We need a tiny whoop: a palm-sized FPV quadcopter that people fly around the living room through its own camera. The buyer is a big radio-control company that'll sell it with their own transmitter and goggles. Plan on 20,000 a year. They reopen the price every year, so I want to leave the gate at 19 dollars with the battery in and still have room to give. We're a small plastics moulder with an electronics line. Our presses fill 0.7 mm walls only with the easiest-flowing plastics, stiffer ones want over 1 mm, and the best we hold on a tiny bore is ±0.03 mm. Hand assembly is what eats our margin.

It's the 66 mm class, measured motor to motor on the diagonal. To fit their box it has to stay within 95 mm square, loose battery lead aside, and 60 mm tall with the antenna up. Ready to fly, under 30 g. Full thrust should be at least one and a half times its weight, and a flight should last 0.08 hours at no more than 9 W on average. It'll hit walls and fall 2 m onto wooden floors, and the blade tips mustn't touch whatever it bumps into sideways.

It has to take the packs their customers already own: single 3.7 V, 200 mAh, 25C stick cells, 11.2 mm wide, 42.5 mm long, 5.9 mm thick give or take 0.3, with a two-pin PH 2.0 plug. Pilots trim the balance with the pack, so it must be able to shift lengthwise. Spare flight boards in the shops use the 25.5 mm square hole pattern, so stick to that. Control is 2.4 GHz, the picture is analogue NTSC on 5.8 GHz at 25 mW at most, and set-up is over a Micro-B cable. A customer must be able to change a motor at the kitchen table without soldering.

**Design reasoning**

## What the weight allows

At the 30 g limit, 1.5 times the weight is 45 g of thrust, or 11.3 g per rotor. I expect about 11 g from a 31 mm propeller at 35,000 rpm, so even at that speed the craft has to stay under 44 / 1.5 = 29 g. The estimate is 26 g. The motors take 7.0 g of that (4 × 1.74) and the pack 5.5 g, which leaves 13.5 g for everything else. Walls therefore sit close to the thinnest that our presses fill.

The load cases are a hover at 26 / 4 = 6.5 g per rotor, full throttle, and the 2 m fall: 0.026 × 9.81 × 2 = 0.5 J.

## Four rings above one stick cell

A 66 mm diagonal puts the motors on a 47 mm square. The pack hangs low on the centreline. Its top is at 14.5 mm, about level with the ducts' lower edges at 14.3 mm. With 31 mm propellers the duct lips stand 47 − 37 = 10 mm apart.

| Choice | Taken | Weighed against it | What settles it |
|---|---|---|---|
| Guard | closed duct, 8.7 mm deep | thin hoop on arms | A hoop needs separate arms to carry the motor. The duct carries it through three struts and ties the frame together |
| Motor | brushed, direct drive | brushless | Brushed needs 4 transistors, brushless 24. The price aim decides, at the cost of brush wear |
| Frame | one moulding | centre plate with four ducts | The plate adds at least four joints per craft, in a shop where labour is dear |
| Pack | sprung cradle below | on top, under a band | On top it takes the camera's place. A band is one more loose part, but so are the end stops that the cradle still needs |

The lips are 37 mm across, so the plan is 47 + 37 = 84 mm square. Blade tips turn between 20.5 and 22.0 mm above the floor. A lip at 22 mm would leave them open to a thin edge just above it, so the lip is at 23 mm, 1 mm above the tips and 1.1 mm below the canopy's rim. The tips turn in the flared mouth, above the straight 32 mm throat, and the nearest wall is about 0.7 mm away. The ducts are guards first.

## Torque at each rotor

The motor is a bought coreless unit, 6 × 15 mm and 19,000 rpm/V, which gives 60 / (2π × 19,000) = 0.50 mN m/A.

| State | Torque per rotor | Motor offers |
|---|---|---|
| Hover | about 0.3 mN m | 0.45 mN m rated |
| Full throttle, if it reaches 35,000 rpm | 1.1 A × 0.50 = 0.55 mN m | 1.0 mN m peak |

Full throttle is 22% over the continuous rating, so it is for bursts. Shaft power there is 0.55 mN m × 3,665 rad/s = 2.0 W. Lifting 11 g through a 31 mm disc takes 0.83 W in ideal air, so the thrust estimate asks for 41% efficiency. That is believable but unproven.

The pack can't drive that speed, though. A winding that takes 2 A at a standstill on 3.7 V has 1.85 Ω, so the motor needs 35,000 / 19,000 + 1.1 × 1.85 = 3.9 V. Pack, plug and fuse lose about 0.8 V on the way, and a full cell has 4.2 V.

Two sintered bronze bushes and a thrust washer inside the motor carry the rotor. Diagonal pairs turn the same way, so differences in speed give pitch, roll and yaw with no other moving parts.

## Holding motors and propellers without fasteners

Each motor presses into a pod whose bore is 5.92 mm at the foot. Draft opens the bore to more than 6 mm higher up, so four pads at 5.8 mm grip the can above the windows. The windows cool the can. The outer one is 3.46 mm clear at its narrowest and passes the motor's 3.2 mm plug, so no lead is soldered in place.

The propeller pushes on to the 0.8 mm shaft. A bore held to ±0.03 mm can't be trusted to grip along its whole length without being hard to start. It therefore guides at 0.81 mm and grips only over the last 1.6 mm, at 0.75 mm. Even the largest bore, 0.78 mm, is an interference fit. The smallest guide, 0.81 − 0.03 = 0.78 mm, grips as well, so the guide must open to more than 0.83 mm before release. Peak torque asks for 1.0 mN m / 0.4 mm = 2.5 N of friction. I estimate at least 4 N after the plastic has crept, still to be tested.

## A cradle for cells from 5.6 to 6.2 mm

The cradle is open at both ends, so the pack slides to set the balance. Two sprung tongues press it on to two ribs. With a 5.9 mm cell the front tongue lifts 0.6 mm, the rear one 0.2 mm, and the loop below gives 0.2 mm. A 5.6 mm cell still leaves 0.5 mm of squeeze in front and 0.1 mm at the rear.

I estimate 2 N of hold. On a 5.5 g pack that is 2 / 0.0055 = 360 m/s², or 37 g, so a hard crash can throw the pack out.

## Seeing over the rotors

The lens axis is at 32.8 mm, above the propeller hubs at 28.6 mm. Camera and video transmitter are soldered back to back on pin headers, 3.7 mm apart, and snap into the canopy as one unit. The camera can be bought focused and sealed, because the unit rises 3.9 mm behind its place and then slides forward, lens first. The whip antenna leans forward, so in that position its tip is under the roof hole.

The flight board floats in four silicone grommets on the 25.5 mm pattern, which damps motor vibration at the gyroscope.

## Pieces

| Piece | Material | Process | What it asks of the shape |
|---|---|---|---|
| Frame | PP | injection moulded, straight pull | windows, struts and cradle formed by shut-offs; duct walls 0.75 mm, and about 0.7 mm at the lip; pod walls at least 0.7 mm below their lead-in |
| Canopy | PP | injection moulded, two slides | the lens hole and the button slot each need a slide |
| Propellers, two of each hand | PP | injection moulded, a mould per hand | blades at least 0.8 mm thick at mid-chord, 0.4 mm at their edges; cored hub |
| Flight and transmitter boards | FR4 | etched, placed, reflowed | 0.8 mm thick |
| Motors, camera, pack, connectors, grommets, screws | – | bought | – |

On our presses ABS and PC would need blades and walls over 1 mm. PP also bends and recovers, which the cradle and the ducts rely on.

## Leads and current

Motor leads leave by the pod window, rise beside the pod and run under the duct to sockets below the board. The battery lead is soldered on top of the board and loops back under the tail, so it isn't threaded through the frame. The camera lead is 55 mm long, enough to plug in with the canopy standing beside the craft.

A hover takes about 1.7 A for the motors (0.6 A in each winding, switched on for about 70% of the time), 0.35 A for video and 0.15 A for logic: 2.2 A. A burst takes 4 × 1.1 + 0.5 = 4.9 A, and the cell gives 25 × 0.2 = 5 A.

## Assembly and service

1. Feed each motor's plug down its pod and out of the window, then press the motor in.
2. Set the board with its grommets on the posts, drive the front screw and plug in the motors from below.
3. Snap the video unit into the canopy, connect its lead, set the canopy on the posts and drive three screws.
4. Push on the propellers, slide in the pack and plug it in.

To change a motor, unplug the pack, pull off the propeller, unplug the motor and push it up from below, through the windows in the foot.

## Check against the brief

The model that follows doesn't yet have the end stops that the pack needs, the wider guide in the propellers or the thrust asked for, and these hold up its release.

| Target | Verdict |
|---|---|
| 66 mm class | met: 47 × √2 = 66.5 mm |
| 95 mm square, 60 mm tall | met: 84 mm, and about 52 mm to the antenna tip; the battery lead loops out behind |
| Under 30 g | met by estimate: 26 g as drawn. The pack's end stops will add to that and to the hover's current, so both must then be worked out again |
| Thrust 1.5 × weight | missed by estimate: 44 / 26 = 1.7 holds only at 35,000 rpm. Even 1.5 needs 3.5 V at the motors and so about 4.25 V from the cell, which has 4.2 V when full. It takes a motor with less winding resistance, or a propeller that lifts more for its torque; the thrust is then to be tested |
| 0.08 h | to be tested: 2.2 A × 0.08 h = 176 of 200 mAh, a thin reserve |
| 9 W average | to be tested: 2.2 × 3.7 = 8.1 W in a hover |
| Tips shielded sideways | met against a flat wall: the lip stands 3 mm further out than the tips. Met in level flight for a thin edge just above the lip, which passes 23 − 22 = 1 mm over the tips. Missed for such an edge when the craft tilts by more than about 20°, as the tips are 2.5 mm behind the lip's inner edge; an edge higher up can still reach the blades nearer the hub. This stays open: the lips must rise, and the canopy's rim with them, or the buyer must say which edges the ducts have to keep out |
| 2 m fall | missed for the pack: landing nose first, it needs 2 m / 37 = 54 mm to stop, and strikes the floor before that. The cradle needs end stops that can be moved with the pack, at some cost in parts. If the floor stops the craft within 5 mm, they take 0.0055 × 9.81 × 2 / 0.005 = 22 N on average, and must hold about twice that, 43 N, at the peak if the force rises evenly; how they lock against that and still let the pilot trim has to be worked out. The rest is to be tested |
| Customers' packs, sliding | fit and sliding met from 5.6 to 6.2 mm thick, with 6.4 mm between ribs and straps and 11.7 mm between the walls; grip to be tested, as it is weakest on the thinnest cell |
| 25.5 mm pattern | met: the posts stand 18 mm from the centre, and 18 × √2 = 25.5 mm |
| 2.4 GHz control, NTSC picture, Micro-B | provided; radio range to be tested. The buyer has yet to name the transmitter's protocol and the goggles' channels, which the board must match |
| 25 mW at most | to be tested |
| Motor change without soldering | met: plug and press fit; the force to push a motor out is to be tested |
| 19 dollars at 20,000 a year | not costed; served by brushed motors, the one-piece frame without slides, and press and snap fits. Parts, minutes of hand assembly and each craft's share of the moulds must be added up before a price is agreed |

The weak spots are my trade-offs. The PH plug is rated 2 A steady and carries 2.2 A in a hover, which makes (2.2 / 2)² = 1.2 times the heat. The customers' packs fix that plug, and craft of this class all run it so for the minutes of a flight; its heat over a whole flight with bursts must be tested before release, and if it is too much, the craft must be made to hover on less current. An empty cell doesn't cut the power in flight; the board only warns the pilot. A short would draw about 3.7 / 0.15 = 25 A, if pack and plug have the 0.15 Ω that I estimate, so the flight board has a 5 A chip fuse where the battery lead comes in. It carries the 4.9 A bursts and costs about 0.05 V in them. The motors' start takes 4 × 2 + 0.5 = 8.5 A for a moment, and that the fuse stands this is to be tested. After landing, video and logic would go on draining an empty cell at 0.5 A. They are therefore fed through a transistor, which the processor opens below 3.3 V once the motors are disarmed, and which stays open until the pack is plugged in anew. The motors aren't behind it, so it costs them no voltage. Like the board's other chips, fuse and transistor aren't drawn. Brushes wear, and PP grips relax with time. The pod walls, the duct lips and the canopy's relief panels and button tab are about 0.7 mm thick, the least that our presses are known to fill. The blade edges taper from 0.8 mm to 0.4 mm, which is less, so the first shots must prove them. At 0.7 mm the button tab is stiff: I estimate 1.5 N to bend it, on top of the button's own force, and its feel is to be tested.

design.py (build123d, millimetres) builds the pieces and their assembly, and ends with product, the parts list, where each made piece names the folder of its shop programs. Its other words: bodies: what moves as one, the first standing still; joins: how the copies of a body hold; joints: a tree, each at 0 in the pose drawn; flexible: thin and springy; stops: copies that meet at the end of a range; cables: drawn only; order: each copy with the way it comes from, and how far; show: about six seconds of the product at work; in_place: wound, tied or threaded where it sits; limbs: a latch, tab or flap that bends as part of its piece; yearly: how many are made in a year; spec: the ratings, loads, sizes and flows of such a product; drives: what moves each axis; balances: it walks, flies, swims or balances; tolerances: datums, sizes and fits that matter, by piece. Part 1 of 2:

FILE: design.py
"""Ducted 66 mm camera quadcopter. The nose points to -y and its left side to +x."""
import functools
import math
from bisect import bisect
from itertools import accumulate

from build123d import *


# Rotors: name, side (+1 left), end (+1 rear), turning (+1 anticlockwise), blade angle
ARM = 23.5
ROTORS = [("front left", 1, -1, 1, 38), ("front right", -1, -1, -1, 52),
          ("rear right", -1, 1, 1, 20), ("rear left", 1, 1, -1, 44)]

# Frame
DRAFT, CORNER_R = 0.7, 0.25
DUCT_BORE, DUCT_WALL = 32, 0.75
DUCT_Z, THROAT_Z, FLARE_Z = 14.3, 15.6, 19.2
LIP_D, LIP_Z, LIP_LAND, LIP_DROP = 37, 23, 0.5, 0.5  # 1 mm above the blade tips, and below the canopy's rim
POD_D, POD_TOP, FOOT_H, FOOT_FLAT = 7.7, 18.1, 3.5, 1.6
POD_BORE, BORE_DRAFT, POD_LEAD_IN = 5.92, 0.6, 0.3  # press fit on the 6 mm motor can
PAD_BORE, GRIP_PAD = 5.8, 1.8  # four crush pads grip the can higher up
MOTOR_Z, SEAT_D, SOLE = 3.3, 4.8, 0.9
WINDOW_W, WINDOW_TOP, WINDOW_R = 3.6, 10.8, 1.8
PLUG_WAY = 3.75  # the outer window runs straight through the wall, 3.46 clear or more, and passes the motor's 3.2 mm plug
STRUT_Z, STRUT_W, STRUT_RISE, STRUT_DEEP, STRUT_OFFSET = 16.8, 2.3, 1.7, 0.9, 0.7
STRUTS = (0, 120, 240)
POST_R = 18  # the 25.5 mm whoop board pattern, turned 45 degrees
POSTS = [(0, -POST_R), (POST_R, 0), (0, POST_R), (-POST_R, 0)]
WEB_T, WEB_Z, DECK_Z, SHUT_OFF = 0.75, 16.2, 19.8, 3
LINK_L, BRACE_RUN, BRACE_FRONT = 21, 7, -4.9
POST_D, POST_TOP, PILOT_D = 2.4, 22.8, 1.0  # pilot hole
PAD_D, PAD_T, PAD_RIM = 6.6, 0.8, 1.5
# Battery cradle under the board: a loop and two straps, which are its springs
CRADLE_W, CRADLE_T, CRADLE_FRONT, CRADLE_REAR = 11.8, 0.7, -13, 10.5
LOOP_FRONT, LOOP_REAR, LOOP_Z, LOOP_R = 1, 7, 7.7, 1.5
MOUTH_FLARE, MOUTH_DROP, MOUTH_L = 0.4, 0.2, 1.4
GUSSET_L = 2.2
GRIP_PITCH, GRIP_W, GRIP_H = 3.8, 1, 0.4
CRADLE_STRAPS = [(4.6, 1.1, 4), (3.4, 0.75, 1.5)]  # front and rear: width, thickness, and the radius at the tongue's root
TONGUE_W, TONGUE_RAMP, KNEE_R, SKI_T, ROOT_SUNK = 2.8, 2.5, 2, 0.9, 0.05
TONGUES = [(-2.4, 40, 3.3), (11, 32, 1.7)]  # the knee that bears on the cell, and the slope and length of the ski behind it

# Battery: 1S 200 mAh stick cell, 5.9 +- 0.3 thick, that ends in a JST-PH 2.0 plug
CELL_W, CELL_H, CELL_L, CELL_CAP, CELL_FRONT = 11.2, 5.9, 42.5, 6, -17.5
# The cradle is drawn as moulded. The cell springs its loop down and its front and rear tongues up by so much.
LOOP_GIVE, TONGUE_GIVES, STRAP_CLEAR = 0.2, (0.6, 0.2), 0.7
CELL_Z = LOOP_Z + CRADLE_T + GRIP_H - LOOP_GIVE
KNEE_HEIGHTS = [CELL_Z + CELL_H - give for give in TONGUE_GIVES]
CRADLE_Z = CELL_Z + CELL_H + STRAP_CLEAR
PH_PITCH, PH_PIN, PH_PIN_OUT, PH_TAIL, PH_SOCKET, PH_SUNK = 2.0, 0.5, 3.5, 3, 1.2, 0.6
PH_HEADER, PH_PLUG, PH_DEPTH = (5.9, 4.5, 7.5), (4.8, 3.2, 6.85), 4.85

# Propeller. Blade rows: radius, leading edge (across, height), trailing edge (across, height), thickness
PROP_D, PROP_Z, BLADES = 31, 19.3, 3
HUB_D, HUB_H, HUB_WAIST, HUB_FOOT_D, SKIRT_Z = 7, 9.3, 4.4, 6.2, 0.7
HUB_ROOM_D, HUB_ROOM_H, HUB_BOSS_D = 4.6, 6, 2.4  # cored from below
HUB_TIP_D = 1.2  # the flat where the sprue is clipped off
# PP takes up no water, so the bore keeps its size. It guides the 0.8 mm shaft, and grips its end anywhere in its tolerance
PROP_BORE, PROP_BORE_TOLERANCE, PROP_GRIP, PROP_GUIDE = 0.75, 0.03, 1.6, 0.81
BLADE = [(2, 1.2, 4.4, -1.7, 1.1, 0.95), (4.5, 2.3, 4.7, -2.2, 1.1, 0.9), (7, 2.9, 4.5, -2.4, 1.2, 0.85),
         (10, 2.7, 3.7, -2.3, 1.3, 0.8), (13, 2.2, 2.9, -2, 1.4, 0.8),
         (16, 1.6, 2.4, -1.7, 1.4, 0.8)]
EDGE_LAND, CAMBER, RAMP = 0.4, 0.07, 1.9

# Canopy. Body rows: y, half width, roof height, fullness
SKIN, SKIN_BASE, RIM_Z, SIDE_LEAN = 0.8, 22, 24.1, 3.5
BODY = [(-19.5, 7.2, 40.5, 3.3), (-17, 8.8, 41.9, 3.3), (-14, 10.4, 43.1, 3.4), (-10.5, 11.4, 44, 3.8),
        (-6.5, 11.6, 44.2, 4.2), (-2, 11.2, 43.1, 4.3), (3, 10.3, 41, 4.3), (9, 9.1, 38.3, 4.1), (15, 8, 35.5, 3.8),
        (21, 7.3, 32.8, 3.6), (26, 6.9, 30.7, 3.5), (30.5, 6.4, 29.4, 3.5), (34, 5.4, 28.8, 3.7), (37, 3.7, 28.4, 4)]
NOSE_Y, NOSE_R, TAIL_Y, END_DRAFT = -18, 0.6, 36, 1
# Winglet rows: x, front edge, rear edge, height, fullness
WING = [(5.5, -11, 16.5, 33.2, 1.6), (8.5, -10, 13.4, 31.6, 1.6), (11.5, -8.8, 10.3, 29.8, 1.7), (14.5, -7.4, 7.9, 28.3, 2),
        (18, -6, 6.4, 27.3, 2.4), (22, -5.3, 5.5, 27, 2.9), (27, -5.3, 5.3, 26.9, 3.2), (32, -5.8, 5.6, 26.8, 3.2)]
WING_BLEND = 3.5
TIP_X, TIP_SWEEP, TIP_BEVEL = 29.3, 17, 40
GROOVES, GROOVE_X, GROOVE_PITCH, GROOVE_W, GROOVE_L, RELIEF = 3, 23, 1, 0.45, 5.5, 0.1
# Flute rows along each shoulder: y, middle (x, z), slope
FLUTE = [(-15, 8.9, 40, 58), (-10, 7.4, 41.7, 48), (-4, 6.1, 42.5, 32), (3, 5.4, 39.9, 27), (11, 4.7, 36.3, 29),
         (19, 4.3, 32.6, 33), (29, 4.4, 29.3, 33)]
FLUTE_R = 7
BROW_FRONT, BROW_REAR, BROW_Y = 12.4, 6.6, -11.8
TEAR_Y, TEAR_L, TEAR_W = 8.3, 22, 5
FORK_Y, FORK_ROOT, FORK_MOUTH = 20.9, 2.2, 4.2
LENS_Z, LENS_HOLE = 32.8, 10.8
LENS_SEAT, LENS_RECESS = 10.1, 0.3  # behind its mouth the hole fits the lens
CHIN_R, JAW_ANGLE, NOTCH_X, NOTCH_Z, CHEEK_Y = 7.5, 42, 7, 28.2, -10.5
WELL_D, WELL_H, WELL_FLOOR, SCREW_HOLE = 3.6, 14, 0.8, 1.6
TAB_Y, TAB_W, TAB_SLOT, TAB_Z, TAB_ROOT, TAB_REACH = -4.9, 2.2, 1, 36.3, 40.6, 5.5
TAB_T, TAB_GAP, TAB_HINGE_X, TAB_SWING = 0.7, 0.2, 8.3, 2.3  # thinned from inside, and clear of the button
TAB_CLEAR = 0.3  # the tab's pad passes so far behind the transmitter board's edge
ANTENNA_X, ANTENNA_HOLE_Y, ANTENNA_HOLE = -2.3, -5.9, 3.2
# The camera's mount: the video unit rises so far behind its place, and then slides forward, lens first
CAMERA_SLIDE, MOUNT_PLAY = 3.9, 0.05
BULKHEAD_Z, BULKHEAD_T = 28.8, 0.7
CATCH_Z, CATCH_T, CATCH_L, CATCH_BARB, STOP_PLAY = 31.3, 1.1, 1.5, 0.4, 0.1

# Motor: coreless, 6 x 15 mm, 19,000 rpm/V. Heights count from its underside
MOTOR_D, MOTOR_L, CAN_WALL, CAP_T, CAP_H = 6, 15, 0.3, 0.5, 2.1
SHAFT_D, SHAFT_Z, SHAFT_OUT, SHAFT_PLAY = 0.8, 0.8, 4.7, 0.03
SLEEVE_D, SLEEVE_Z, BUSH_D, BUSH_L, BUSH_PROUD = 2, 3.8, 1.5, 1.3, 0.4
MAGNET_D, MAGNET_Z, MAGNET_L = 4.1, 5, 8
COIL_D, COIL_BORE, COIL_L = 5.1, 4.4, 10.8
DISC_Z, DISC_T, COMMUTATOR_D, WASHER_T = 2.7, 0.8, 1.3, 0.2
BRUSH_X, BRUSH_T, BRUSH_H, TERMINAL_D = 1.5, 0.1, 0.8, 0.6
PROP_BORE_H = MOTOR_Z + MOTOR_L + SHAFT_OUT - PROP_Z

# Camera: NTSC module with an M7 x 0.35 lens, bought focused and sealed
LENS_D, LENS_L, LENS_FRONT, GLASS_D, GLASS_SUNK = 10, 4.2, -20.8, 4.4, 1.2
LENS_THREAD, LENS_PITCH, LENS_NECK = 7, 0.35, 3.8
HOLDER_W, HOLDER_BASE, HOLDER_L, HOLDER_NECK_D = 9, 2.5, 5, 8.9
CAMERA_Y, CAMERA_W, CAMERA_H, CAMERA_T, CAMERA_R = -11.1, 14, 12.5, 1, 4.5
# Video antenna: a limp, sleeved stranded wire, soldered in a plated hole and glued to the board
ANTENNA_D, ANTENNA_CORE, ANTENNA_PAD_HOLE, ANTENNA_FOOT, ANTENNA_TIP = 1, 0.5, 0.7, 37.6, (-2.3, -9.6, 52.2)
GLUE_W, GLUE_H, GLUE_T = 2.4, 1.1, 1.4

# Boards
PCB_T = 0.8  # four layers
BOARD_Z, BOARD_W, EAR_R, TAIL_W, TAIL_END = 21, 28.2, 3.3, 9, 28.7
GROMMET_D, GROMMET_NECK, GROMMET_GROOVE, GROMMET_SQUEEZE = 5.4, 3.6, 0.7, 0.15
SCREW_D, SCREW_L, SCREW_PITCH, SCREW_HEAD = 1.2, 5, 0.4, 3.2
# Molex PicoBlade 1.25 mm socket and plug
PICO_PITCH, PICO_BODY, PICO_WALL, PICO_DEPTH, PICO_BACK, PICO_OFFSET, PICO_HOLE = 1.25, (4.25, 3.2, 4.2), 0.4, 3.4, 1.1, 0.45, 0.5
MOTOR_SOCKET, CAMERA_SOCKET = (11.4, 3.4), (4.2, 8.6)
# USB Micro-B socket: its shell, and its legs (across, along, hole width, hole length)
USB_Y, USB_SHELL, USB_MOUTH, USB_LEGS = 26, (7.5, 5, 2.45), (6.9, 1.85), [(2.5, -1.46, 0.85, 0.85), (3.5, 1.24, 0.6, 1.3)]
BIND_BUTTON, LEAD_PADS, LEAD_HOLE = (2.5, 13.4), [(-4.8, 11.9), (-2.9, 11.9)], 0.9  # the button is reached beside the rear tongue
AERIAL_PAD, AERIAL_D, AERIAL_HOLE = (5.5, 11.4), 0.6, 0.7  # receiver antenna
VTX_Y, VTX_Z, VTX_W, VTX_H, VTX_CORNER = -6.4, 31.9, 16.4, 15.2, 1.6
HEADER_X, HEADER_Z, HEADER_PITCH, HEADER_PINS, HEADER_PIN, HEADER_HOLE = 6, 29, 1.27, 3, 0.4, 0.65  # 1.27 mm pin header
VTX_PADS, VTX_HOLE = [(2.2, -6.3), (3.7, -6.3)], 0.6  # supply lead
BUTTON_X, BUTTON_Z, BUTTON_BODY, BUTTON_PLUNGER = 6.3, 35.8, (2.5, 3, 1.2), 0.7  # Omron B3U-3000P channel button

STAND = (Align.CENTER, Align.CENTER, Align.MIN)
HANG = (Align.CENTER, Align.CENTER, Align.MAX)


def tan(degrees):
    return math.tan(math.radians(degrees))


def polar(radius, degrees):
    return radius * math.cos(math.radians(degrees)), radius * math.sin(math.radians(degrees))


def four_ways(shape):
    """The front left corner's shape and its three mirror images."""
    pair = [shape, shape.mirror(Plane.YZ)]
    return pair + [s.mirror(Plane.XZ) for s in pair]


# ---------------------------------------------------------------- Frame
CORNER = Location((ARM, -ARM, 0))
BORE_R, WALL_R, LIP_R = DUCT_BORE / 2, DUCT_BORE / 2 + DUCT_WALL, LIP_D / 2
LIP_EDGE = LIP_Z - LIP_DROP
STRUT_EDGES = [(STRUT_OFFSET - STRUT_W / 2, STRUT_Z + STRUT_RISE / 2), (STRUT_OFFSET + STRUT_W / 2, STRUT_Z - STRUT_RISE / 2)]


def duct():
    """A ring with a straight throat and a bell mouth."""
    waist = (WALL_R + (FLARE_Z - DUCT_Z) * tan(DRAFT), FLARE_Z)
    mouth = (BORE_R + (FLARE_Z - POD_TOP) * tan(1), FLARE_Z)
    with BuildPart() as ring:
        with BuildSketch(Plane.XZ):
            with BuildLine():
                Polyline(mouth, (BORE_R, POD_TOP + 0.2), (BORE_R, THROAT_Z), (BORE_R + 0.05, DUCT_Z), (WALL_R, DUCT_Z), waist)
                TangentArc(waist, (LIP_R, LIP_EDGE), tangent=(tan(8), 1))
                Polyline((LIP_R, LIP_EDGE), (LIP_R, LIP_Z), (LIP_R - LIP_LAND, LIP_Z))
                TangentArc(mouth, (LIP_R - LIP_LAND, LIP_Z), tangent=(tan(4), 1))
            make_face()
        revolve(axis=Axis.Z)
    return ring.part


def duct_room():
    """All that lies inside the middle of a duct's wall."""
    middle = (BORE_R + WALL_R) / 2
    with BuildPart() as room:
        with BuildSketch(Plane.XZ):
            with BuildLine():
                Polyline((middle, FLARE_Z), (middle, 0), (0, 0), (0, LIP_Z), (LIP_R - LIP_LAND / 2, LIP_Z), (LIP_R - LIP_LAND / 2, LIP_Z - LIP_DROP / 2))
                TangentArc((middle, FLARE_Z), (LIP_R - LIP_LAND / 2, LIP_Z - LIP_DROP / 2), tangent=(tan(6), 1))
            make_face()
        revolve(axis=Axis.Z)
    return room.part


def pod_bore():
    """The motor's seat: drafted, tight at its foot and at a pad over each window. Below it lies the room for the leads."""
    r, mouth, pad = POD_BORE / 2, POD_TOP - POD_LEAD_IN, WINDOW_TOP + GRIP_PAD
    wide = r + (mouth - MOTOR_Z) * tan(BORE_DRAFT)
    with BuildPart() as pads:
        with BuildSketch(Plane.XZ):
            Polygon((PAD_BORE / 2, MOTOR_Z), (wide, MOTOR_Z), (wide, pad + 1), (PAD_BORE / 2, pad), align=None)
        revolve(axis=Axis.Z)
        with BuildSketch():
            Rectangle(POD_D, GRIP_PAD)
            Rectangle(GRIP_PAD, POD_D)
        extrude(amount=POD_TOP, mode=Mode.INTERSECT)
    with BuildPart() as bore:
        with BuildSketch(Plane.XZ):
            with BuildLine():
                Polyline((SEAT_D / 2, MOTOR_Z), (r, MOTOR_Z), (wide, mouth), (wide + POD_LEAD_IN / 2, POD_TOP), (0, POD_TOP), (0, SOLE))
                TangentArc((0, SOLE), (SEAT_D / 2, MOTOR_Z), tangent=(1, 0))
            make_face()
        revolve(axis=Axis.Z)
        add(pads.part, mode=Mode.SUBTRACT)
    return bore.part


def pod_windows():
    """Four windows that run out through the foot; the outer one is the way for the motor's plug."""
    with BuildPart() as windows:
        with BuildSketch(Plane.XY.offset(-1)):
            with PolarLocations(WINDOW_R + WINDOW_W, 3, start_angle=90, angular_range=270):
                SlotOverall(2 * WINDOW_W, WINDOW_W)
            with Locations((WINDOW_R + WINDOW_W, 0)):
                RectangleRounded(2 * WINDOW_W, PLUG_WAY, 0.6)
        extrude(amount=WINDOW_TOP + 1, taper=DRAFT)
    return windows.part


def corner():
    """Duct, motor pod and the three struts, which are pitched against the propeller's swirl."""
    waist = STRUT_EDGES[1][1]
    ankle, collar = [(POD_D / 2 - abs(z - waist) * tan(DRAFT), z) for z in (FOOT_H, POD_TOP)]
    with BuildPart() as part:
        with BuildSketch(Plane.XZ):
            with BuildLine():
                Polyline(ankle, (POD_D / 2, waist), collar, (0, POD_TOP), (0, 0), (FOOT_FLAT / 2, 0))
                TangentArc(ankle, (FOOT_FLAT / 2, 0), tangent=(-tan(2), -1))
            make_face()
        revolve(axis=Axis.Z)
        for angle in STRUTS:
            with BuildSketch(Plane.YZ.rotated((0, 0, angle)).offset(SEAT_D / 2)):
                (y0, z0), (y1, z1) = STRUT_EDGES
                Polygon((y0, z0 - STRUT_DEEP / 4), (STRUT_OFFSET, STRUT_Z - STRUT_DEEP * 0.6), (y1, z1 - STRUT_DEEP / 4),
                        (y1, z1 + STRUT_DEEP / 4), (STRUT_OFFSET, STRUT_Z + STRUT_DEEP * 0.6), (y0, z0 + STRUT_DEEP / 4), align=None)
            extrude(amount=BORE_R + DUCT_WALL / 3 - SEAT_D / 2)
        add(pod_bore(), mode=Mode.SUBTRACT)
        add(pod_windows(), mode=Mode.SUBTRACT)
        add(duct())
    return part.part


def lip_shadow():
    """The ring of room under a duct's lip, down to the deck."""
    with BuildPart() as cone:
        with Locations((0, 0, DECK_Z)):
            Cone(LIP_R + (LIP_EDGE - DECK_Z) * tan(SHUT_OFF), LIP_R, LIP_EDGE - DECK_Z, align=STAND)
    return cone.part


def webs():
    """Links between the ducts and ribs to the cradle; they rise to the lips and are level under the board."""
    side = (CRADLE_W + CRADLE_T) / 2 + 0.15
    flared, reach = side + MOUTH_FLARE, LINK_L / 2
    lines = [((-reach, s * POST_R), (reach, s * POST_R)) for s in (1, -1)]
    for s in (1, -1):
        lines += [((s * POST_R, -reach), (s * POST_R, reach)),
                  ((s * side, BRACE_FRONT), (s * (side + BRACE_RUN), BRACE_FRONT - BRACE_RUN)),
                  ((s * flared, LOOP_REAR + MOUTH_FLARE), (s * (side + BRACE_RUN), LOOP_REAR + BRACE_RUN)),
                  ((s * flared, CRADLE_REAR - 1), (s * flared, POST_R)),
                  ((s * side, 0), (s * (side + GUSSET_L), 0))]
    with BuildPart() as limit:
        with Locations((0, 0, DECK_Z)):
            Box(4 * ARM, 4 * ARM, DECK_Z, align=HANG)
        with GridLocations(2 * ARM, 2 * ARM, 2, 2):
            add(lip_shadow())
            add(duct_room(), mode=Mode.SUBTRACT)
    with BuildPart() as ribs:
        for a, b in lines:
            with BuildSketch(Plane.XY.offset(WEB_Z)):
                with Locations(Vector(a) / 2 + Vector(b) / 2):
                    Rectangle(math.dist(a, b), WEB_T, rotation=math.degrees(math.atan2(b[1] - a[1], b[0] - a[0])))
            extrude(amount=LIP_Z - WEB_Z, taper=-DRAFT)
        add(limit.part, mode=Mode.INTERSECT)
    return ribs.part


def cradle_section(grow, flared):
    """The trough's inside (grow 0) or outside (grow = its wall), opening upward."""
    foot = CRADLE_W / 2 - 0.05 + grow + flared * MOUTH_FLARE
    top = foot + (DECK_Z - LOOP_Z) * tan(DRAFT)
    floor = LOOP_Z + CRADLE_T - grow - flared * MOUTH_DROP
    with BuildSketch() as section:
        Polygon((-foot, floor), (foot, floor), (top, DECK_Z), (-top, DECK_Z), align=None)
        fillet(section.vertices().group_by(Axis.Y)[0], LOOP_R - CRADLE_T + grow)
    return section.sketch


def trough(grow):
    """That section along the craft; it flares at the loop's rear edge, where the cell goes in."""
    with BuildPart() as part:
        for y, flared in ((-ARM, False), (LOOP_REAR - MOUTH_L, False), (LOOP_REAR, True), (ARM, True)):
            with BuildSketch(Plane.XZ.offset(-y)):
                add(cradle_section(grow, flared))
        loft(ruled=True)
    return part.part


CRADLE_LEAN = (DECK_Z - CRADLE_Z) * tan(SHUT_OFF)
STRAP_BACKS = (CRADLE_FRONT + CRADLE_STRAPS[0][0], CRADLE_REAR)


def cradle_side():
    """The cradle seen from the side: a long wall, and the narrow loop that hangs from it."""
    low = LOOP_Z - MOUTH_DROP
    lean, dip = CRADLE_LEAN, (CRADLE_Z - low) * tan(SHUT_OFF)
    with BuildSketch() as side:
        Polygon((CRADLE_FRONT, DECK_Z), (CRADLE_FRONT + lean, CRADLE_Z), (LOOP_FRONT, CRADLE_Z), (LOOP_FRONT + dip, low),
                (LOOP_REAR - dip, low), (LOOP_REAR, CRADLE_Z), (CRADLE_REAR - lean, CRADLE_Z), (CRADLE_REAR, DECK_Z), align=None)
    return side.sketch


def ski_line(k):
    """A ski's underside, from where it leaves the knee's arc to its tip."""
    knee, slope, ski = TONGUES[k]
    down, back = polar(KNEE_R, slope)
    heel = (knee + back, KNEE_HEIGHTS[k] + KNEE_R - down)
    return heel, (knee + ski, heel[1] + (ski - back) * tan(slope))


def cradle():
    """Two side walls, a loop with two ribs under the cell, and two straps over it. Each strap is the torsion bar of a tongue
    that presses the cell on the ribs. The long front tongue takes up the cells' thickness; its ski catches the nose and turns it down."""
    floor = LOOP_Z + CRADLE_T
    with BuildPart() as part:
        add(trough(CRADLE_T))
        add(trough(0), mode=Mode.SUBTRACT)
        for back, (wide, thick, _), flare in zip(STRAP_BACKS, CRADLE_STRAPS, (0, MOUTH_FLARE)):
            with Locations((0, back - wide / 2, CRADLE_Z)):
                Box(CRADLE_W + CRADLE_T + 2 * flare, wide, thick, align=STAND)
        with BuildSketch(Plane.YZ):
            add(cradle_side())
        extrude(amount=ARM, both=True, mode=Mode.INTERSECT)
        for x in (GRIP_PITCH / 2, -GRIP_PITCH / 2):
            with BuildSketch(Plane.YZ.offset(x)):
                toe, heel = LOOP_FRONT + 0.5, LOOP_REAR - MOUTH_L
                Polygon((toe, floor), (heel, floor), (heel - 1.1, floor + GRIP_H), (toe + 0.8, floor + GRIP_H), align=None)
            extrude(amount=GRIP_W / 2, both=True)
        for k, ((wide, thick, root_r), (knee, _, _), knee_z) in enumerate(zip(CRADLE_STRAPS, TONGUES, KNEE_HEIGHTS)):
            edge, top = min(STRAP_BACKS[k], CRADLE_REAR - CRADLE_LEAN) - ROOT_SUNK, CRADLE_Z + thick
            (heel, tip), root = ski_line(k), knee - TONGUE_RAMP
            with BuildSketch(Plane.XY.offset(CRADLE_Z)) as plan:  # tongue with its rounded root
                with Locations((0, edge)):
                    Rectangle(CRADLE_W, wide / 2, align=(Align.CENTER, Align.MAX))
                    Rectangle(TONGUE_W, heel[0] - edge, align=(Align.CENTER, Align.MIN))
                fillet(plan.vertices().group_by(Axis.Y)[1].sort_by(Axis.X)[1:3], root_r)
            extrude(amount=thick)
            down, ahead = polar(KNEE_R, 18)
            toe = (knee - ahead, knee_z + KNEE_R - down)
            with BuildSketch(Plane.YZ):  # knee and ski
                with BuildLine():
                    ThreePointArc(toe, (knee, knee_z), heel)
                    Polyline(heel, tip, (tip[0], max(tip[1] + SKI_T, top)), (knee, top), (root, top), (root, CRADLE_Z), toe)
                make_face()
            extrude(amount=TONGUE_W / 2, both=True)
    return part.part


def post():
    """A screw post with the pad on which a grommet sits; the pad is cored from below."""
    with BuildPart() as part:
        with BuildSketch(Plane.XZ):
            Polygon((0, WEB_Z), (POST_D / 2 - 0.05, WEB_Z), (POST_D / 2, DECK_Z - PAD_T), (PAD_D / 2 - 0.8, DECK_Z - PAD_T),
                    (PAD_D / 2 - 0.75, DECK_Z - PAD_RIM), (PAD_D / 2 - 0.05, DECK_Z - PAD_RIM), (PAD_D / 2, DECK_Z), (POST_D / 2, DECK_Z),
                    (POST_D / 2 - 0.03, POST_TOP - 0.2), (POST_D / 2 - 0.1, POST_TOP), (0, POST_TOP), align=None)
        revolve(axis=Axis.Z)
    return part.part


@functools.cache
def make_frame():
    with BuildPart() as frame:
        add(four_ways(CORNER * corner()) + [webs(), cradle()])
        with Locations(*POSTS):
            add(post())
        with Locations(*[(x, y, POST_TOP) for x, y in POSTS]):
            CounterSinkHole(PILOT_D / 2, PILOT_D / 2 + 0.15, POST_TOP - WEB_Z + 1, 60)
    return frame.part


# ---------------------------------------------------------------- Propellers
def blade_line(row, lift):
    """Trailing edge, middle and leading edge of a blade row: its mean line (lift 0), back (1) or face (-1)."""
    _, lead_y, lead_z, trail_y, trail_z, thick = row
    chord = math.hypot(lead_y - trail_y, lead_z - trail_z)
    rise = (CAMBER * chord + lift * thick / 2) * chord / (lead_y - trail_y)
    return [(trail_y, trail_z + lift * EDGE_LAND / 2), ((lead_y + trail_y) / 2, (lead_z + trail_z) / 2 + rise), (lead_y, lead_z + lift * EDGE_LAND / 2)]


def blade():
    with BuildPart() as part:
        for row in BLADE:
            back, face = blade_line(row, 1), blade_line(row, -1)
            with BuildSketch(Plane.YZ.offset(row[0])):
                with BuildLine():
                    Spline(*back)
                    Spline(*face)
                    Line(back[0], face[0])
                    Line(back[2], face[2])
                make_face()
        loft()
        Cylinder(PROP_D / 2, 2 * HUB_H, mode=Mode.INTERSECT)
    return part.part


def under_blade():
    """The room under a blade's mean line, which ramps down ahead of it; the hub is slimmer there."""
    with BuildPart() as part:
        for row in [(0.2, *BLADE[0][1:])] + BLADE:
            trail, middle, lead = blade_line(row, 0)
            with BuildSketch(Plane.YZ.offset(row[0])):
                with BuildLine():
                    Spline(trail, middle, lead)
                    Polyline(lead, (lead[0] + RAMP + 0.4, 0), (trail[0] - 0.3, 0), trail)
                make_face()
        loft()
    return part.part


@functools.cache
def make_propeller_ccw():
    with BuildPart() as prop:
        with BuildSketch(Plane.XZ):  # bullet
            with BuildLine():
                waist = (HUB_D / 2 - 0.05, HUB_WAIST)
                Polyline(waist, (HUB_D / 2, SKIRT_Z), (0, SKIRT_Z), (0, HUB_H), (HUB_TIP_D / 2, HUB_H))
                Bezier(waist, (waist[0] - 0.05, HUB_WAIST + 2), (1.9, HUB_H - 0.4), (HUB_TIP_D / 2, HUB_H))
            make_face()
        revolve(axis=Axis.Z)
        with PolarLocations(0, BLADES):
            add(under_blade(), mode=Mode.SUBTRACT)
        Cone(HUB_FOOT_D / 2, HUB_FOOT_D / 2 + 0.1, HUB_WAIST + 0.8, align=STAND)
        with PolarLocations(0, BLADES):
            add(blade())
        with BuildSketch(Plane.XZ) as hollow:  # ring-shaped room and the shaft's bore with its lead-in
            Polygon((HUB_BOSS_D / 2, 0), (HUB_ROOM_D / 2, 0), (HUB_ROOM_D / 2 - 0.2, HUB_ROOM_H), (HUB_BOSS_D / 2 + 0.1, HUB_ROOM_H), align=None)
            fillet(hollow.vertices().group_by(Axis.Y)[-1], CORNER_R)
            grip = PROP_BORE_H - PROP_GRIP
            Polygon((0, 0), (PROP_GUIDE / 2 + 0.2, 0), (PROP_GUIDE / 2, 0.3), (PROP_GUIDE / 2, grip - 0.2), (PROP_BORE / 2, grip),
                    (PROP_BORE / 2, PROP_BORE_H), (0, PROP_BORE_H), align=None)
        revolve(axis=Axis.Z, mode=Mode.SUBTRACT)
    return prop.part


def make_propeller_cw():
    with BuildPart() as prop:
        add(make_propeller_ccw())
        mirror(about=Plane.XZ, mode=Mode.REPLACE)
    return prop.part


# ---------------------------------------------------------------- Canopy
def arch(left, right, top, fullness, lean):
    """A closed section that stands on SKIN_BASE: fullness 2 is an ellipse, 4 is broad-shouldered."""
    middle, half, high = (left + right) / 2, (right - left) / 2, top - SKIN_BASE
    fine = []
    for k in range(401):
        cos, sin = polar(1, 180 * k / 400)
        rise = high * abs(sin) ** (2 / fullness) * (0 < k < 400)
        fine.append(Vector(middle + (half - rise * tan(lean)) * math.copysign(abs(cos) ** (2 / fullness), cos), SKIN_BASE + rise))
    run = [0, *accumulate((b - a).length for a, b in zip(fine, fine[1:]))]
    spots = [(bisect(run, s := run[-1] * k / 16) - 1, s) for k in range(1, 16)]
    points = [fine[0], *(fine[i] + (fine[i + 1] - fine[i]) * ((s - run[i]) / (run[i + 1] - run[i])) for i, s in spots), fine[-1]]
    return Face(Wire([Edge.make_spline(points, parameters=list(range(17))), Edge.make_line(points[-1], points[0])]))


def steepness(rows, k, column):
    """How much wider a wall is, measured in the section, where the rows' column slopes."""
    a, b = rows[max(k - 1, 0)], rows[min(k + 1, len(rows) - 1)]
    return math.hypot(1, (b[column] - a[column]) / (b[0] - a[0]))


@functools.cache
def body(depth):
    """The teardrop, so far under its outer skin."""
    with BuildPart() as part:
        for k, (y, half, top, fullness) in enumerate(BODY):
            half -= depth * steepness(BODY, k, 1)
            with BuildSketch(Plane.XZ.offset(-y)):
                add(arch(-half, half, top - depth * steepness(BODY, k, 2), fullness, SIDE_LEAN))
        loft()
    return part.part


def tip_plane(depth):
    """The swept bevel that ends the left winglet; its normal points outward."""
    out, up = polar(1, TIP_BEVEL)
    return Plane((TIP_X, 0, RIM_Z), z_dir=(*polar(out, TIP_SWEEP), up)).offset(-depth)


@functools.cache
def winglet(depth):
    """The left winglet, so far under its outer skin."""
    with BuildPart() as part:
        for k, (x, front, rear, top, fullness) in enumerate(WING):
            with BuildSketch(Plane.YZ.offset(x)):
                add(arch(front + depth * steepness(WING, k, 1), rear - depth * steepness(WING, k, 2), top - depth * steepness(WING, k, 3), fullness, 2))
        loft()
        split(bisect_by=tip_plane(depth), keep=Keep.BOTTOM)
    return part.part


def flute(depth):
    """The shallow hollow along the left shoulder."""
    with BuildPart() as part:
        for y, x, z, slope in FLUTE:
            dz, dx = polar(FLUTE_R, slope)
            with BuildSketch(Plane.XZ.offset(-y)):
                with Locations((x + dx, z + dz)):
                    Circle(FLUTE_R + depth)
        loft()
    return part.part


def fork(depth):
    """The gap between the tail's prongs, opening upward."""
    with BuildPart() as part:
        with BuildSketch(Plane.XY.offset(SKIN_BASE - 1)):
            with BuildLine():
                nose = [(s * (FORK_ROOT / 2 + depth), FORK_Y + FORK_ROOT / 2) for s in (1, -1)]
                mouth = [(s * (FORK_MOUTH / 2 + depth), TAIL_Y + 2) for s in (1, -1)]
                ThreePointArc(nose[0], (0, FORK_Y - depth + 0.05), nose[1])
                Polyline(nose[0], *mouth, nose[1])
            make_face()
        extrude(amount=16, taper=-1)
    return part.part


def well(depth):
    """A screw well (depth 0), or its boss."""
    with BuildPart() as part:
        with Locations((0, 0, POST_TOP + WELL_FLOOR - depth)):
            Cone(WELL_D / 2 + depth, WELL_D / 2 + depth + WELL_H * tan(END_DRAFT), WELL_H, align=STAND)
    return part.part


@functools.cache
def hull(depth):
    """Body and winglets as one solid, so far under the outer skin."""
    with BuildPart() as part:
        add([body(depth), winglet(depth), winglet(depth).mirror(Plane.YZ)])
        roots = [e for e in part.edges() if abs(e.center().Y) < 8 and 7 < abs(e.center().X) < 13 and e.center().Z > RIM_Z]
        fillet(roots, WING_BLEND + depth)
        add([flute(depth), flute(depth).mirror(Plane.YZ)], mode=Mode.SUBTRACT)
        for y, way in ((NOSE_Y, -1), (TAIL_Y, 1)):
            split(bisect_by=Plane((0, y, LENS_Z), z_dir=(0, way, tan(END_DRAFT))).offset(-depth), keep=Keep.BOTTOM)
        if depth == 0:
            nose = part.faces().sort_by(Axis.Y)[0]
            fillet([e for e in nose.edges() if e.center().Z > RIM_Z], NOSE_R)
        add(fork(depth), mode=Mode.SUBTRACT)
    return part.part


def reliefs():
    """Shallow panels in the skin: the brow, the teardrop round the tail screw and the winglets' grooves."""
    with BuildPart() as roof:
        with BuildSketch(Plane.XY.offset(NOTCH_Z)) as plan:
            Polygon((-BROW_FRONT / 2, NOSE_Y - 1), (BROW_FRONT / 2, NOSE_Y - 1), (BROW_REAR / 2, BROW_Y), (-BROW_REAR / 2, BROW_Y), align=None)
            fillet(plan.vertices().group_by(Axis.Y)[-1], 1.5)
            with Locations((0, TEAR_Y + TEAR_L / 2)):
                Ellipse(TEAR_W / 2, TEAR_L / 2)
        extrude(amount=LENS_Z)
        add(body(RELIEF), mode=Mode.SUBTRACT)
    with BuildPart() as grooves:
        with BuildSketch(Plane.XY.offset(RIM_Z)):
            with Locations(*[(GROOVE_X + k * GROOVE_PITCH, 0) for k in range(GROOVES)]):
                SlotOverall(GROOVE_L, GROOVE_W, rotation=90 + TIP_SWEEP)
        extrude(amount=5)
        add(winglet(RELIEF), mode=Mode.SUBTRACT)
        mirror(about=Plane.YZ)
    return [*roof.solids(), *grooves.solids()]


def chin():
    """What is cut from under the nose: a round chin, a notch at each side, and the cheeks that slope back from there."""
    jaw_x, jaw_drop = polar(CHIN_R, JAW_ANGLE)
    jaw_z, wide, low, back = LENS_Z - jaw_drop, CAMERA_W, RIM_Z - 0.5, NOSE_Y + SKIN + NOSE_R
    with BuildPart() as part:
        with BuildSketch(Plane.XZ.offset(-CHEEK_Y)):
            with BuildLine():
                ThreePointArc((jaw_x, jaw_z), (0, LENS_Z - CHIN_R), (-jaw_x, jaw_z))
                Polyline((jaw_x, jaw_z), (NOTCH_X, NOTCH_Z), (wide, NOTCH_Z), (wide, low), (-wide, low), (-wide, NOTCH_Z),
                         (-NOTCH_X, NOTCH_Z), (-jaw_x, jaw_z))
            make_face()
        extrude(amount=CHEEK_Y - NOSE_Y + 2)
        split(bisect_by=Plane((0, CHEEK_Y, RIM_Z), z_dir=(0, NOTCH_Z - RIM_Z, CHEEK_Y - back)), keep=Keep.BOTTOM)
    return part.part


def lens_hole(length=2):
    """The lens's seat in the nose, with its wider mouth."""
    with BuildPart() as part:
        for d, depth in ((LENS_SEAT, SKIN + 0.4), (LENS_HOLE, LENS_RECESS)):
            with BuildSketch(Plane.XZ.offset(-NOSE_Y - depth)):
                with Locations((0, LENS_Z)):
                    Circle(d / 2)
            extrude(amount=length)
    return part.part


def tab_slot(length=7):
    """The U that frees the channel button's tab in the left side."""
    with BuildPart() as part:
        with BuildSketch(Plane.YZ.offset(TAB_REACH)):
            with BuildLine() as middle:
                r = (TAB_W + TAB_SLOT) / 2
                Line((TAB_Y - r, TAB_ROOT), (TAB_Y - r, TAB_Z))
                ThreePointArc((TAB_Y - r, TAB_Z), (TAB_Y, TAB_Z - r), (TAB_Y + r, TAB_Z))
                Line((TAB_Y + r, TAB_Z), (TAB_Y + r, TAB_ROOT))
            SlotArc(middle.wire(), TAB_SLOT)
        extrude(amount=length)
    return part.part


def tab_inside():
    """The pad on the tab that faces the button and misses its board, and the room that thins the tab above it."""
    face = BUTTON_X + BUTTON_BODY[0] / 2 + BUTTON_PLUNGER + TAB_GAP
    with BuildPart() as pad:
        with BuildSketch(Plane.YZ.offset(face)):
            with Locations((TAB_Y, (TAB_Z + TAB_ROOT) / 2)):
                SlotCenterToCenter(TAB_ROOT - TAB_Z, TAB_W + TAB_SLOT / 2, rotation=90)
        extrude(amount=2 * SKIN)
        add(hull(SKIN / 2), mode=Mode.INTERSECT)
        split(bisect_by=Plane((0, VTX_Y + PCB_T + TAB_CLEAR, BUTTON_Z), z_dir=(0, 1, tan(END_DRAFT))))
    with BuildPart() as room:
        with Locations((face, TAB_Y, TAB_Z)):
            Box(face - TAB_REACH, TAB_W + TAB_SLOT, TAB_ROOT + TAB_SLOT - TAB_Z, align=(Align.MAX, Align.CENTER, Align.MIN))
        add(hull(TAB_T), mode=Mode.INTERSECT)
    return pad.part, room.part


def fittings():
    """Three screw bosses, and the camera's mount: a bulkhead whose notch guides the lens to its seat and stops the camera's board,
    two ramped catches that spring in behind that board, and a rib that takes the push on the channel button."""
    rise, notch, board_top = 18, HOLDER_W / 2 + MOUNT_PLAY, LENS_Z + CAMERA_H / 2
    lean, back = rise * tan(DRAFT), CAMERA_Y - (board_top - BULKHEAD_Z) * tan(DRAFT)
    drift = (board_top - CAMERA_R - CATCH_Z) * tan(DRAFT)
    with BuildPart() as part:
        with BuildSketch(Plane.YZ):
            Polygon((back - BULKHEAD_T, BULKHEAD_Z), (back, BULKHEAD_Z), (back + lean, BULKHEAD_Z + rise),
                    (back - BULKHEAD_T - lean, BULKHEAD_Z + rise), align=None)
        extrude(amount=CAMERA_W, both=True)
        with BuildSketch(Plane.XZ):  # notch with its lead-in
            side = [(notch + 1, BULKHEAD_Z - 0.2), (notch + 2 * MOUNT_PLAY, BULKHEAD_Z + 1.5), (notch, LENS_Z + notch)]
            Polygon(*side, *[(-x, z) for x, z in reversed(side)], align=None)
        extrude(amount=-NOSE_Y, mode=Mode.SUBTRACT)
        with BuildSketch(Plane.XY.offset(CATCH_Z)):
            x, y = CAMERA_W / 2 - CATCH_BARB, CAMERA_Y + CAMERA_T + MOUNT_PLAY + drift
            Polygon((x, y), (x + CATCH_T, y), (x + CATCH_T, y + CATCH_L), (x + CATCH_BARB + 0.2, y + CATCH_L), (x, y + 0.3), align=None)
            mirror(about=Plane.YZ)
            with Locations((-VTX_W / 2 - STOP_PLAY - drift, VTX_Y + PCB_T / 2)):
                RectangleRounded(CAMERA_W / 2, PCB_T + 0.4, 0.4, align=(Align.MAX, Align.CENTER))
        extrude(amount=rise, taper=-DRAFT)
        with Locations(*POSTS[1:]):
            add(well(SKIN))
        add(hull(SKIN / 2), mode=Mode.INTERSECT)
    return part.part


@functools.cache
def make_canopy():
    with BuildPart() as canopy:
        add(hull(0))
        split(bisect_by=Plane.XY.offset(RIM_Z))
        add(reliefs(), mode=Mode.SUBTRACT)
        add(hull(SKIN), mode=Mode.SUBTRACT)
        pad, room = tab_inside()
        add([fittings(), pad])
        add([chin(), lens_hole(), tab_slot()], mode=Mode.SUBTRACT)
        add(room, mode=Mode.SUBTRACT)
        with Locations(*POSTS[1:]):
            add(well(0), mode=Mode.SUBTRACT)
        with Locations(*[(x, y, POST_TOP) for x, y in POSTS[1:]]):
            Cylinder(SCREW_HOLE / 2, 4 * WELL_FLOOR, mode=Mode.SUBTRACT)
        with Locations((ANTENNA_X, ANTENNA_HOLE_Y, LENS_Z)):
            Cylinder(ANTENNA_HOLE / 2, LENS_Z, align=STAND, mode=Mode.SUBTRACT)
    return canopy.part


# ---------------------------------------------------------------- Motor, the parts of one bought unit
def sleeve(outside, bore, z, length):
    with BuildPart() as part:
        with BuildSketch(Plane.XY.offset(z)):
            Circle(outside / 2)
            Circle(bore / 2, mode=Mode.SUBTRACT)
        extrude(amount=length)
    return part.part


def make_motor_can():
    """Drawn steel can; its inner sleeve carries the magnet and both bushes."""
    r, lid = MOTOR_D / 2, MOTOR_L - CAN_WALL - 0.1
    with BuildPart() as can:
        with BuildSketch(Plane.XZ) as section:
            Polygon((r - CAN_WALL, CAP_T), (r, CAP_T), (r, MOTOR_L), (BUSH_D / 2, MOTOR_L), (BUSH_D / 2, SLEEVE_Z), (SLEEVE_D / 2, SLEEVE_Z),
                    (SLEEVE_D / 2, lid), (r - CAN_WALL, lid), align=None)
            fillet(section.vertices().group_by(Axis.Y)[-1].sort_by(Axis.X)[-1], 0.4)
        revolve(axis=Axis.Z)
        with Locations((0, 0, MOTOR_L)):
            with PolarLocations(1.8, 3):
                Hole(0.35, 1)
    return can.part


def make_motor_magnet():
    return sleeve(MAGNET_D, SLEEVE_D, MAGNET_Z, MAGNET_L)


def make_motor_bush():
    return sleeve(BUSH_D, SHAFT_D + SHAFT_PLAY, 0, BUSH_L)


BRUSH_Y = (COMMUTATOR_D + BRUSH_T) / 2


def make_motor_cap():
    with BuildPart() as cap:
        Cylinder(MOTOR_D / 2 - 0.05, CAP_T, align=STAND)
        chamfer(cap.edges().filter_by(GeomType.CIRCLE).sort_by(Axis.Z)[0], 0.2)
        add(sleeve(MOTOR_D - 2 * CAN_WALL, COIL_BORE + 0.2, CAP_T, CAP_H - CAP_T))
        with Locations((BRUSH_X, BRUSH_Y), (BRUSH_X, -BRUSH_Y)):
            Hole(TERMINAL_D / 2)
    return cap.part


def make_motor_brush():
    """A terminal pin with the leaf that lies on the commutator."""
    with BuildPart() as brush:
        Cylinder(TERMINAL_D / 2, CAP_H, align=STAND)
        with Locations((0, 0, CAP_H)):
            Box(BRUSH_X + 0.6, BRUSH_T, BRUSH_H, align=(Align.MAX, Align.CENTER, Align.MAX))
    return brush.part


def make_motor_shaft():
    with BuildPart() as shaft:
        with Locations((0, 0, SHAFT_Z)):
            Cylinder(SHAFT_D / 2, MOTOR_L + SHAFT_OUT - SHAFT_Z, align=STAND)
        chamfer(shaft.edges().filter_by(GeomType.CIRCLE), 0.1)
    return shaft.part


def make_motor_commutator():
    """The commutator, with the disc that carries the winding."""
    with BuildPart() as part:
        add(sleeve(COMMUTATOR_D, SHAFT_D, SHAFT_Z + 0.2, DISC_Z - SHAFT_Z))
        add(sleeve(COIL_BORE, SHAFT_D, DISC_Z, DISC_T))
    return part.part


def make_motor_winding():
    return sleeve(COIL_D, COIL_BORE, DISC_Z, COIL_L)


def make_motor_washer():
    return sleeve(BUSH_D, SHAFT_D, DISC_Z + DISC_T, WASHER_T)


# ---------------------------------------------------------------- Flight board and what sits on it
BOARD_TOP = BOARD_Z + PCB_T
SOCKET_PINS = [(s * PICO_PITCH / 2, PICO_OFFSET) for s in (-1, 1)]
# Sockets in the board's plan: x, y, angle
MOTOR_SOCKETS = [(s * MOTOR_SOCKET[0], e * MOTOR_SOCKET[1], math.degrees(math.atan2(e, s))) for _, s, e, _, _ in ROTORS]
UNDER_BOARD = [Pos(x, y, BOARD_Z) * Rot(0, 0, angle) * Rot(0, 180, 0) for x, y, angle in MOTOR_SOCKETS]
ON_TOP = Pos(*CAMERA_SOCKET, BOARD_TOP)


def spot(place, *point):
    return (place * Pos(*point)).position


def flight_board_outline():
    with BuildSketch() as outline:
        Rectangle(BOARD_W, BOARD_W, rotation=45)
        with Locations(*POSTS[:2], POSTS[3]):
            Circle(EAR_R)
        with Locations((0, TAIL_END)):
            RectangleRounded(TAIL_W, TAIL_END, 0.8, align=(Align.CENTER, Align.MAX))
        necks = [v for v in outline.vertices() if v.Y < POST_R]
        fillet(necks, 1)
    return outline.sketch

def make_flight_board():
    with BuildPart() as board:
        with BuildSketch():
            add(flight_board_outline())
            with Locations(*POSTS):
                Circle(GROMMET_NECK / 2, mode=Mode.SUBTRACT)
            with Locations(*[tuple(spot(place, *pin))[:2] for place in UNDER_BOARD + [ON_TOP] for pin in SOCKET_PINS]):
                Circle(PICO_HOLE / 2, mode=Mode.SUBTRACT)
            with Locations(*LEAD_PADS):
                Circle(LEAD_HOLE / 2, mode=Mode.SUBTRACT)
            with Locations(AERIAL_PAD):
                Circle(AERIAL_HOLE / 2, mode=Mode.SUBTRACT)
            for x, y, wide, long in USB_LEGS:
                with Locations((x, USB_Y + y), (-x, USB_Y + y)):
                    if long > wide:
                        SlotOverall(long, wide, rotation=90, mode=Mode.SUBTRACT)
                    else:
                        Circle(wide / 2, mode=Mode.SUBTRACT)
        extrude(amount=PCB_T)
    return board.part


def make_grommet():
    r, top = GROMMET_D / 2, POST_TOP + GROMMET_SQUEEZE - DECK_Z
    low, high = [BOARD_Z - DECK_Z + (PCB_T + s * GROMMET_GROOVE) / 2 for s in (-1, 1)]
    with BuildPart() as grommet:
        with BuildSketch(Plane.XZ) as section:
            Polygon((POST_D / 2, 0), (r, 0), (r, low), (GROMMET_NECK / 2, low), (GROMMET_NECK / 2, high), (r, high), (r, top),
                    (POST_D / 2, top), align=None)
            rim = section.vertices().group_by(Axis.X)[-1].sort_by(Axis.Y)
            fillet([rim[0], rim[-1]], 0.6)
        revolve(axis=Axis.Z)
    return grommet.part


def make_screw():
    """Thread-forming washer-head screw with a PH00 recess."""
    with BuildPart() as screw:
        with BuildSketch(Plane.XZ) as section:
            Polygon((0, -SCREW_L), (SCREW_D / 4, -SCREW_L), (SCREW_D / 2, 0.5 - SCREW_L), (SCREW_D / 2, 0), (SCREW_HEAD / 2, 0),
                    (SCREW_HEAD / 2, 0.3), (SCREW_D, 0.3), (SCREW_D, 1), (0, 1), align=None)
            fillet(section.vertices().group_by(Axis.Y)[-1].sort_by(Axis.X)[-1], 0.55)
        revolve(axis=Axis.Z)
        for plane in (Plane.XZ, Plane.YZ):
            with BuildSketch(plane):
                Polygon((-0.2, 0.2), (0.2, 0.2), (0.8, 1.1), (-0.8, 1.1), align=None)
            extrude(amount=0.15, both=True, mode=Mode.SUBTRACT)
    return screw.part


def make_socket():
    wide, deep, high = PICO_BODY
    with BuildPart() as socket:
        Box(wide, deep, high, align=STAND)
        with Locations((0, 0, high)):
            Box(wide - 2 * PICO_WALL, deep - 2 * PICO_WALL, PICO_DEPTH, align=HANG, mode=Mode.SUBTRACT)
        with Locations((0, -deep / 2, high)):  # keyway
            Box(1.1, 3 * PICO_WALL, 1.5, align=HANG, mode=Mode.SUBTRACT)
        with Locations(*[(x, y, -PCB_T - 0.4) for x, y in SOCKET_PINS]):
            Cylinder(0.16, high + 0.2, align=STAND)
    return socket.part


def make_plug():
    """Drawn where it sits in its socket."""
    wide, deep, high = PICO_BODY
    with BuildPart() as plug:
        with Locations((0, 0, high)):
            Box(wide - 2 * PICO_WALL + 0.03, deep - 2 * PICO_WALL + 0.03, PICO_DEPTH - 0.3, align=HANG)
            chamfer(plug.edges().group_by(Axis.Z)[0], 0.3)
            Box(wide, deep, PICO_BACK, align=STAND)
        with Locations((0, (PICO_WALL - deep) / 2 + 0.05, high)):  # key
            Box(0.9, PICO_WALL + 0.1, 1.3, align=HANG)
        with Locations(*[(x, y, high - 0.5) for x, y in SOCKET_PINS]):
            Cylinder(0.18, high, align=HANG, mode=Mode.SUBTRACT)
    return plug.part


def make_usb_socket():
    """Stands on z = 0 with its mouth toward +y."""
    wide, long, high = USB_SHELL
    front = TAIL_END - USB_Y + 0.7
    with BuildPart() as usb:
        for (w, h), depth, mode in (((wide, high), long, Mode.ADD), (USB_MOUTH, 3.6, Mode.SUBTRACT)):
            with BuildSketch(Plane.XZ.offset(-front)) as section:
                with Locations((0, high / 2)):
                    Rectangle(w, h)
                chamfer(section.vertices().group_by(Axis.Y)[-1], 0.8)
            extrude(amount=depth, mode=mode)
        with Locations((0, front - 2.4, high / 2 - 0.25)):  # tongue
            Box(5, 3.4, 0.6)
        for x, y, _, _ in USB_LEGS:
            with Locations((x, y, 0.2), (-x, y, 0.2)):
                Box(0.3, 0.5, PCB_T + 0.2, align=HANG)
    return usb.part


def make_receiver_antenna():
    """About a quarter wave at 2.4 GHz, lying in the left prong of the tail, away from the battery's lead."""
    x, y = AERIAL_PAD
    with BuildPart() as wire:
        with BuildLine() as path:
            Line((x, y, BOARD_Z), (x, y, BOARD_TOP + 0.5))
            Spline((x, y, BOARD_TOP + 0.5), (4.4, y + 4, 29.4), (4, 24, 27.4), (3.6, 33.5, 25.4), tangents=[(0, 0, 1), (0, 1, -0.1)])
        with BuildSketch(Plane.XY.offset(BOARD_Z)):
            with Locations(AERIAL_PAD):
                Circle(AERIAL_D / 2)
        sweep(path=path.wire())
        with Locations((x, y, BOARD_TOP)):  # solder fillet
            Cone(0.6, AERIAL_D / 2 + 0.05, 0.3, align=STAND)
    return wire.part


# ---------------------------------------------------------------- Camera and video transmitter
LOOKING = Plane((0, CAMERA_Y, LENS_Z), x_dir=(1, 0, 0), z_dir=(0, -1, 0)).location
VTX = Plane((0, VTX_Y, VTX_Z), x_dir=(-1, 0, 0), z_dir=(0, 1, 0)).location
HEADER_ROWS = [(k - (HEADER_PINS - 1) / 2) * HEADER_PITCH for k in range(HEADER_PINS)]
HEADERS = [(s * HEADER_X, HEADER_Z - VTX_Z) for s in (1, -1)]
HEADER_GAP = VTX_Y - CAMERA_Y - CAMERA_T
LENS_TOP = CAMERA_Y - LENS_FRONT
ANTENNA_PAD, ANTENNA_Y = (-ANTENNA_X, ANTENNA_FOOT - VTX_Z), VTX_Y - ANTENNA_D / 2


def make_camera():
    """Sensor board and lens holder; it looks along +z from the board's face."""
    with BuildPart() as camera:
        with BuildSketch() as outline:
            Rectangle(CAMERA_W, CAMERA_H)
            foot, head = outline.vertices().group_by(Axis.Y)
            fillet(head, CAMERA_R)
            fillet(foot, 0.8)
            with Locations(*[(s * HEADER_X, HEADER_Z - LENS_Z + row) for s in (1, -1) for row in HEADER_ROWS]):
                Circle(HEADER_HOLE / 2, mode=Mode.SUBTRACT)
        extrude(amount=-CAMERA_T)
        Box(HOLDER_W, HOLDER_W, HOLDER_BASE, align=STAND)
        Cylinder(HOLDER_NECK_D / 2, HOLDER_L, align=STAND)
        Cylinder(LENS_THREAD / 2, HOLDER_L, align=STAND, mode=Mode.SUBTRACT)
        Box(4.4, 3.8, 0.7, align=STAND)  # image sensor
        with Locations((0, 0, -CAMERA_T)):
            Box(5, 5, 0.8, align=HANG)  # video encoder
    return camera.part


def make_lens():
    r, back = LENS_D / 2, LENS_TOP - LENS_L
    with BuildPart() as lens:
        with BuildSketch(Plane.XZ) as section:
            Polygon((1.5, back - LENS_NECK), (LENS_THREAD / 2, back - LENS_NECK), (LENS_THREAD / 2, back), (r, back), (r, LENS_TOP),
                    (r - 0.9, LENS_TOP), (r - 1, LENS_TOP - 0.4), (GLASS_D / 2 + 0.5, LENS_TOP - GLASS_SUNK + 0.2),
                    (GLASS_D / 2, LENS_TOP - GLASS_SUNK + 0.2), (GLASS_D / 2, back), (1.5, back), align=None)
            chamfer(section.vertices().group_by(Axis.X)[-1], 0.3)
        revolve(axis=Axis.Z)
    return lens.part


def make_lens_glass():
    with BuildPart() as glass:
        with BuildSketch(Plane.XZ):
            with BuildLine():
                rim, crown = (GLASS_D / 2, LENS_TOP - GLASS_SUNK), (0, LENS_TOP - GLASS_SUNK + 0.7)
                Polyline(crown, (0, LENS_TOP - LENS_L), (GLASS_D / 2, LENS_TOP - LENS_L), rim)
                TangentArc(crown, rim, tangent=(1, 0))
            make_face()
        revolve(axis=Axis.Z)
    return glass.part


def vtx_outline():
    with BuildSketch() as outline:
        Rectangle(VTX_W, VTX_H)
        chamfer(outline.vertices(), VTX_CORNER)
    return outline.sketch


def make_transmitter_board():
    with BuildPart() as board:
        with BuildSketch():
            add(vtx_outline())
            with Locations(*[(x, y + row) for x, y in HEADERS for row in HEADER_ROWS]):
                Circle(HEADER_HOLE / 2, mode=Mode.SUBTRACT)
            with Locations(*VTX_PADS):
                Circle(VTX_HOLE / 2, mode=Mode.SUBTRACT)
            with Locations(ANTENNA_PAD):
                Circle(ANTENNA_PAD_HOLE / 2, mode=Mode.SUBTRACT)
        extrude(amount=PCB_T)
    return board.part


def make_header_spacer():
    """Stands the transmitter off the camera."""
    with BuildPart() as spacer:
        with BuildSketch():
            Rectangle(1.8, HEADER_PINS * HEADER_PITCH)
            with GridLocations(0, HEADER_PITCH, 1, HEADER_PINS):
                Rectangle(HEADER_PIN, HEADER_PIN, mode=Mode.SUBTRACT)
        extrude(amount=-HEADER_GAP)
    return spacer.part


def make_header_pin():
    """Passes through both boards."""
    with BuildPart() as pin:
        with Locations((0, 0, PCB_T + 0.4)):
            Box(HEADER_PIN, HEADER_PIN, HEADER_GAP + PCB_T + CAMERA_T + 0.3, align=HANG)
    return pin.part


def make_channel_button():
    """Side-push tact switch; its plunger points to -x."""
    with BuildPart() as button:
        Box(*BUTTON_BODY, align=STAND)
        with Locations((-BUTTON_BODY[0] / 2, 0, BUTTON_BODY[2] / 2)):
            Box(2 * BUTTON_PLUNGER, 1.7, 0.8)
    return button.part


def make_video_antenna():
    """Its bare end is bent through the board; the sleeved wire lies up the board's face and leans forward above the roof."""
    foot, roof = (ANTENNA_X, ANTENNA_Y, ANTENNA_FOOT - ANTENNA_D / 2), (ANTENNA_X, ANTENNA_Y, 43.6)
    with BuildPart() as whip:
        with BuildLine() as path:
            Line(foot, roof)
            TangentArc(roof, ANTENNA_TIP, tangent=(0, 0, 1))
        with BuildSketch(Plane(foot)):
            Circle(ANTENNA_D / 2)
        sweep(path=path.wire())
        with BuildSketch(Plane.XZ.offset(-ANTENNA_Y)):
            with Locations((ANTENNA_X, ANTENNA_FOOT)):
                Circle(ANTENNA_CORE / 2)
        extrude(amount=-ANTENNA_D / 2 - PCB_T - 0.3)
    return whip.part


def make_antenna_glue():
    """A bead over the sleeve at the board's top edge, which keeps bending off the solder."""
    with BuildPart() as bead:
        with BuildSketch(Plane.XY.offset(VTX_Z + VTX_H / 2)):
            with Locations((ANTENNA_X, VTX_Y)):
                Ellipse(GLUE_W / 2, GLUE_T)
                Rectangle(GLUE_W, 2 * GLUE_T, align=(Align.CENTER, Align.MIN), mode=Mode.SUBTRACT)
            with Locations((ANTENNA_X, ANTENNA_Y)):
                Circle(ANTENNA_D / 2, mode=Mode.SUBTRACT)
                Rectangle(ANTENNA_D, ANTENNA_D, align=(Align.CENTER, Align.MIN), mode=Mode.SUBTRACT)
        extrude(amount=-GLUE_H)
    return bead.part


# ---------------------------------------------------------------- Battery
CELL = Plane((0, CELL_FRONT, CELL_Z + CELL_H / 2), x_dir=(-1, 0, 0), z_dir=(0, 1, 0)).location
PLUG_END = CELL_L + PH_PLUG[2]
HEADER_END = PLUG_END - PH_DEPTH + PH_HEADER[2]
PH_PINS = [(s * PH_PITCH / 2, 0) for s in (1, -1)]
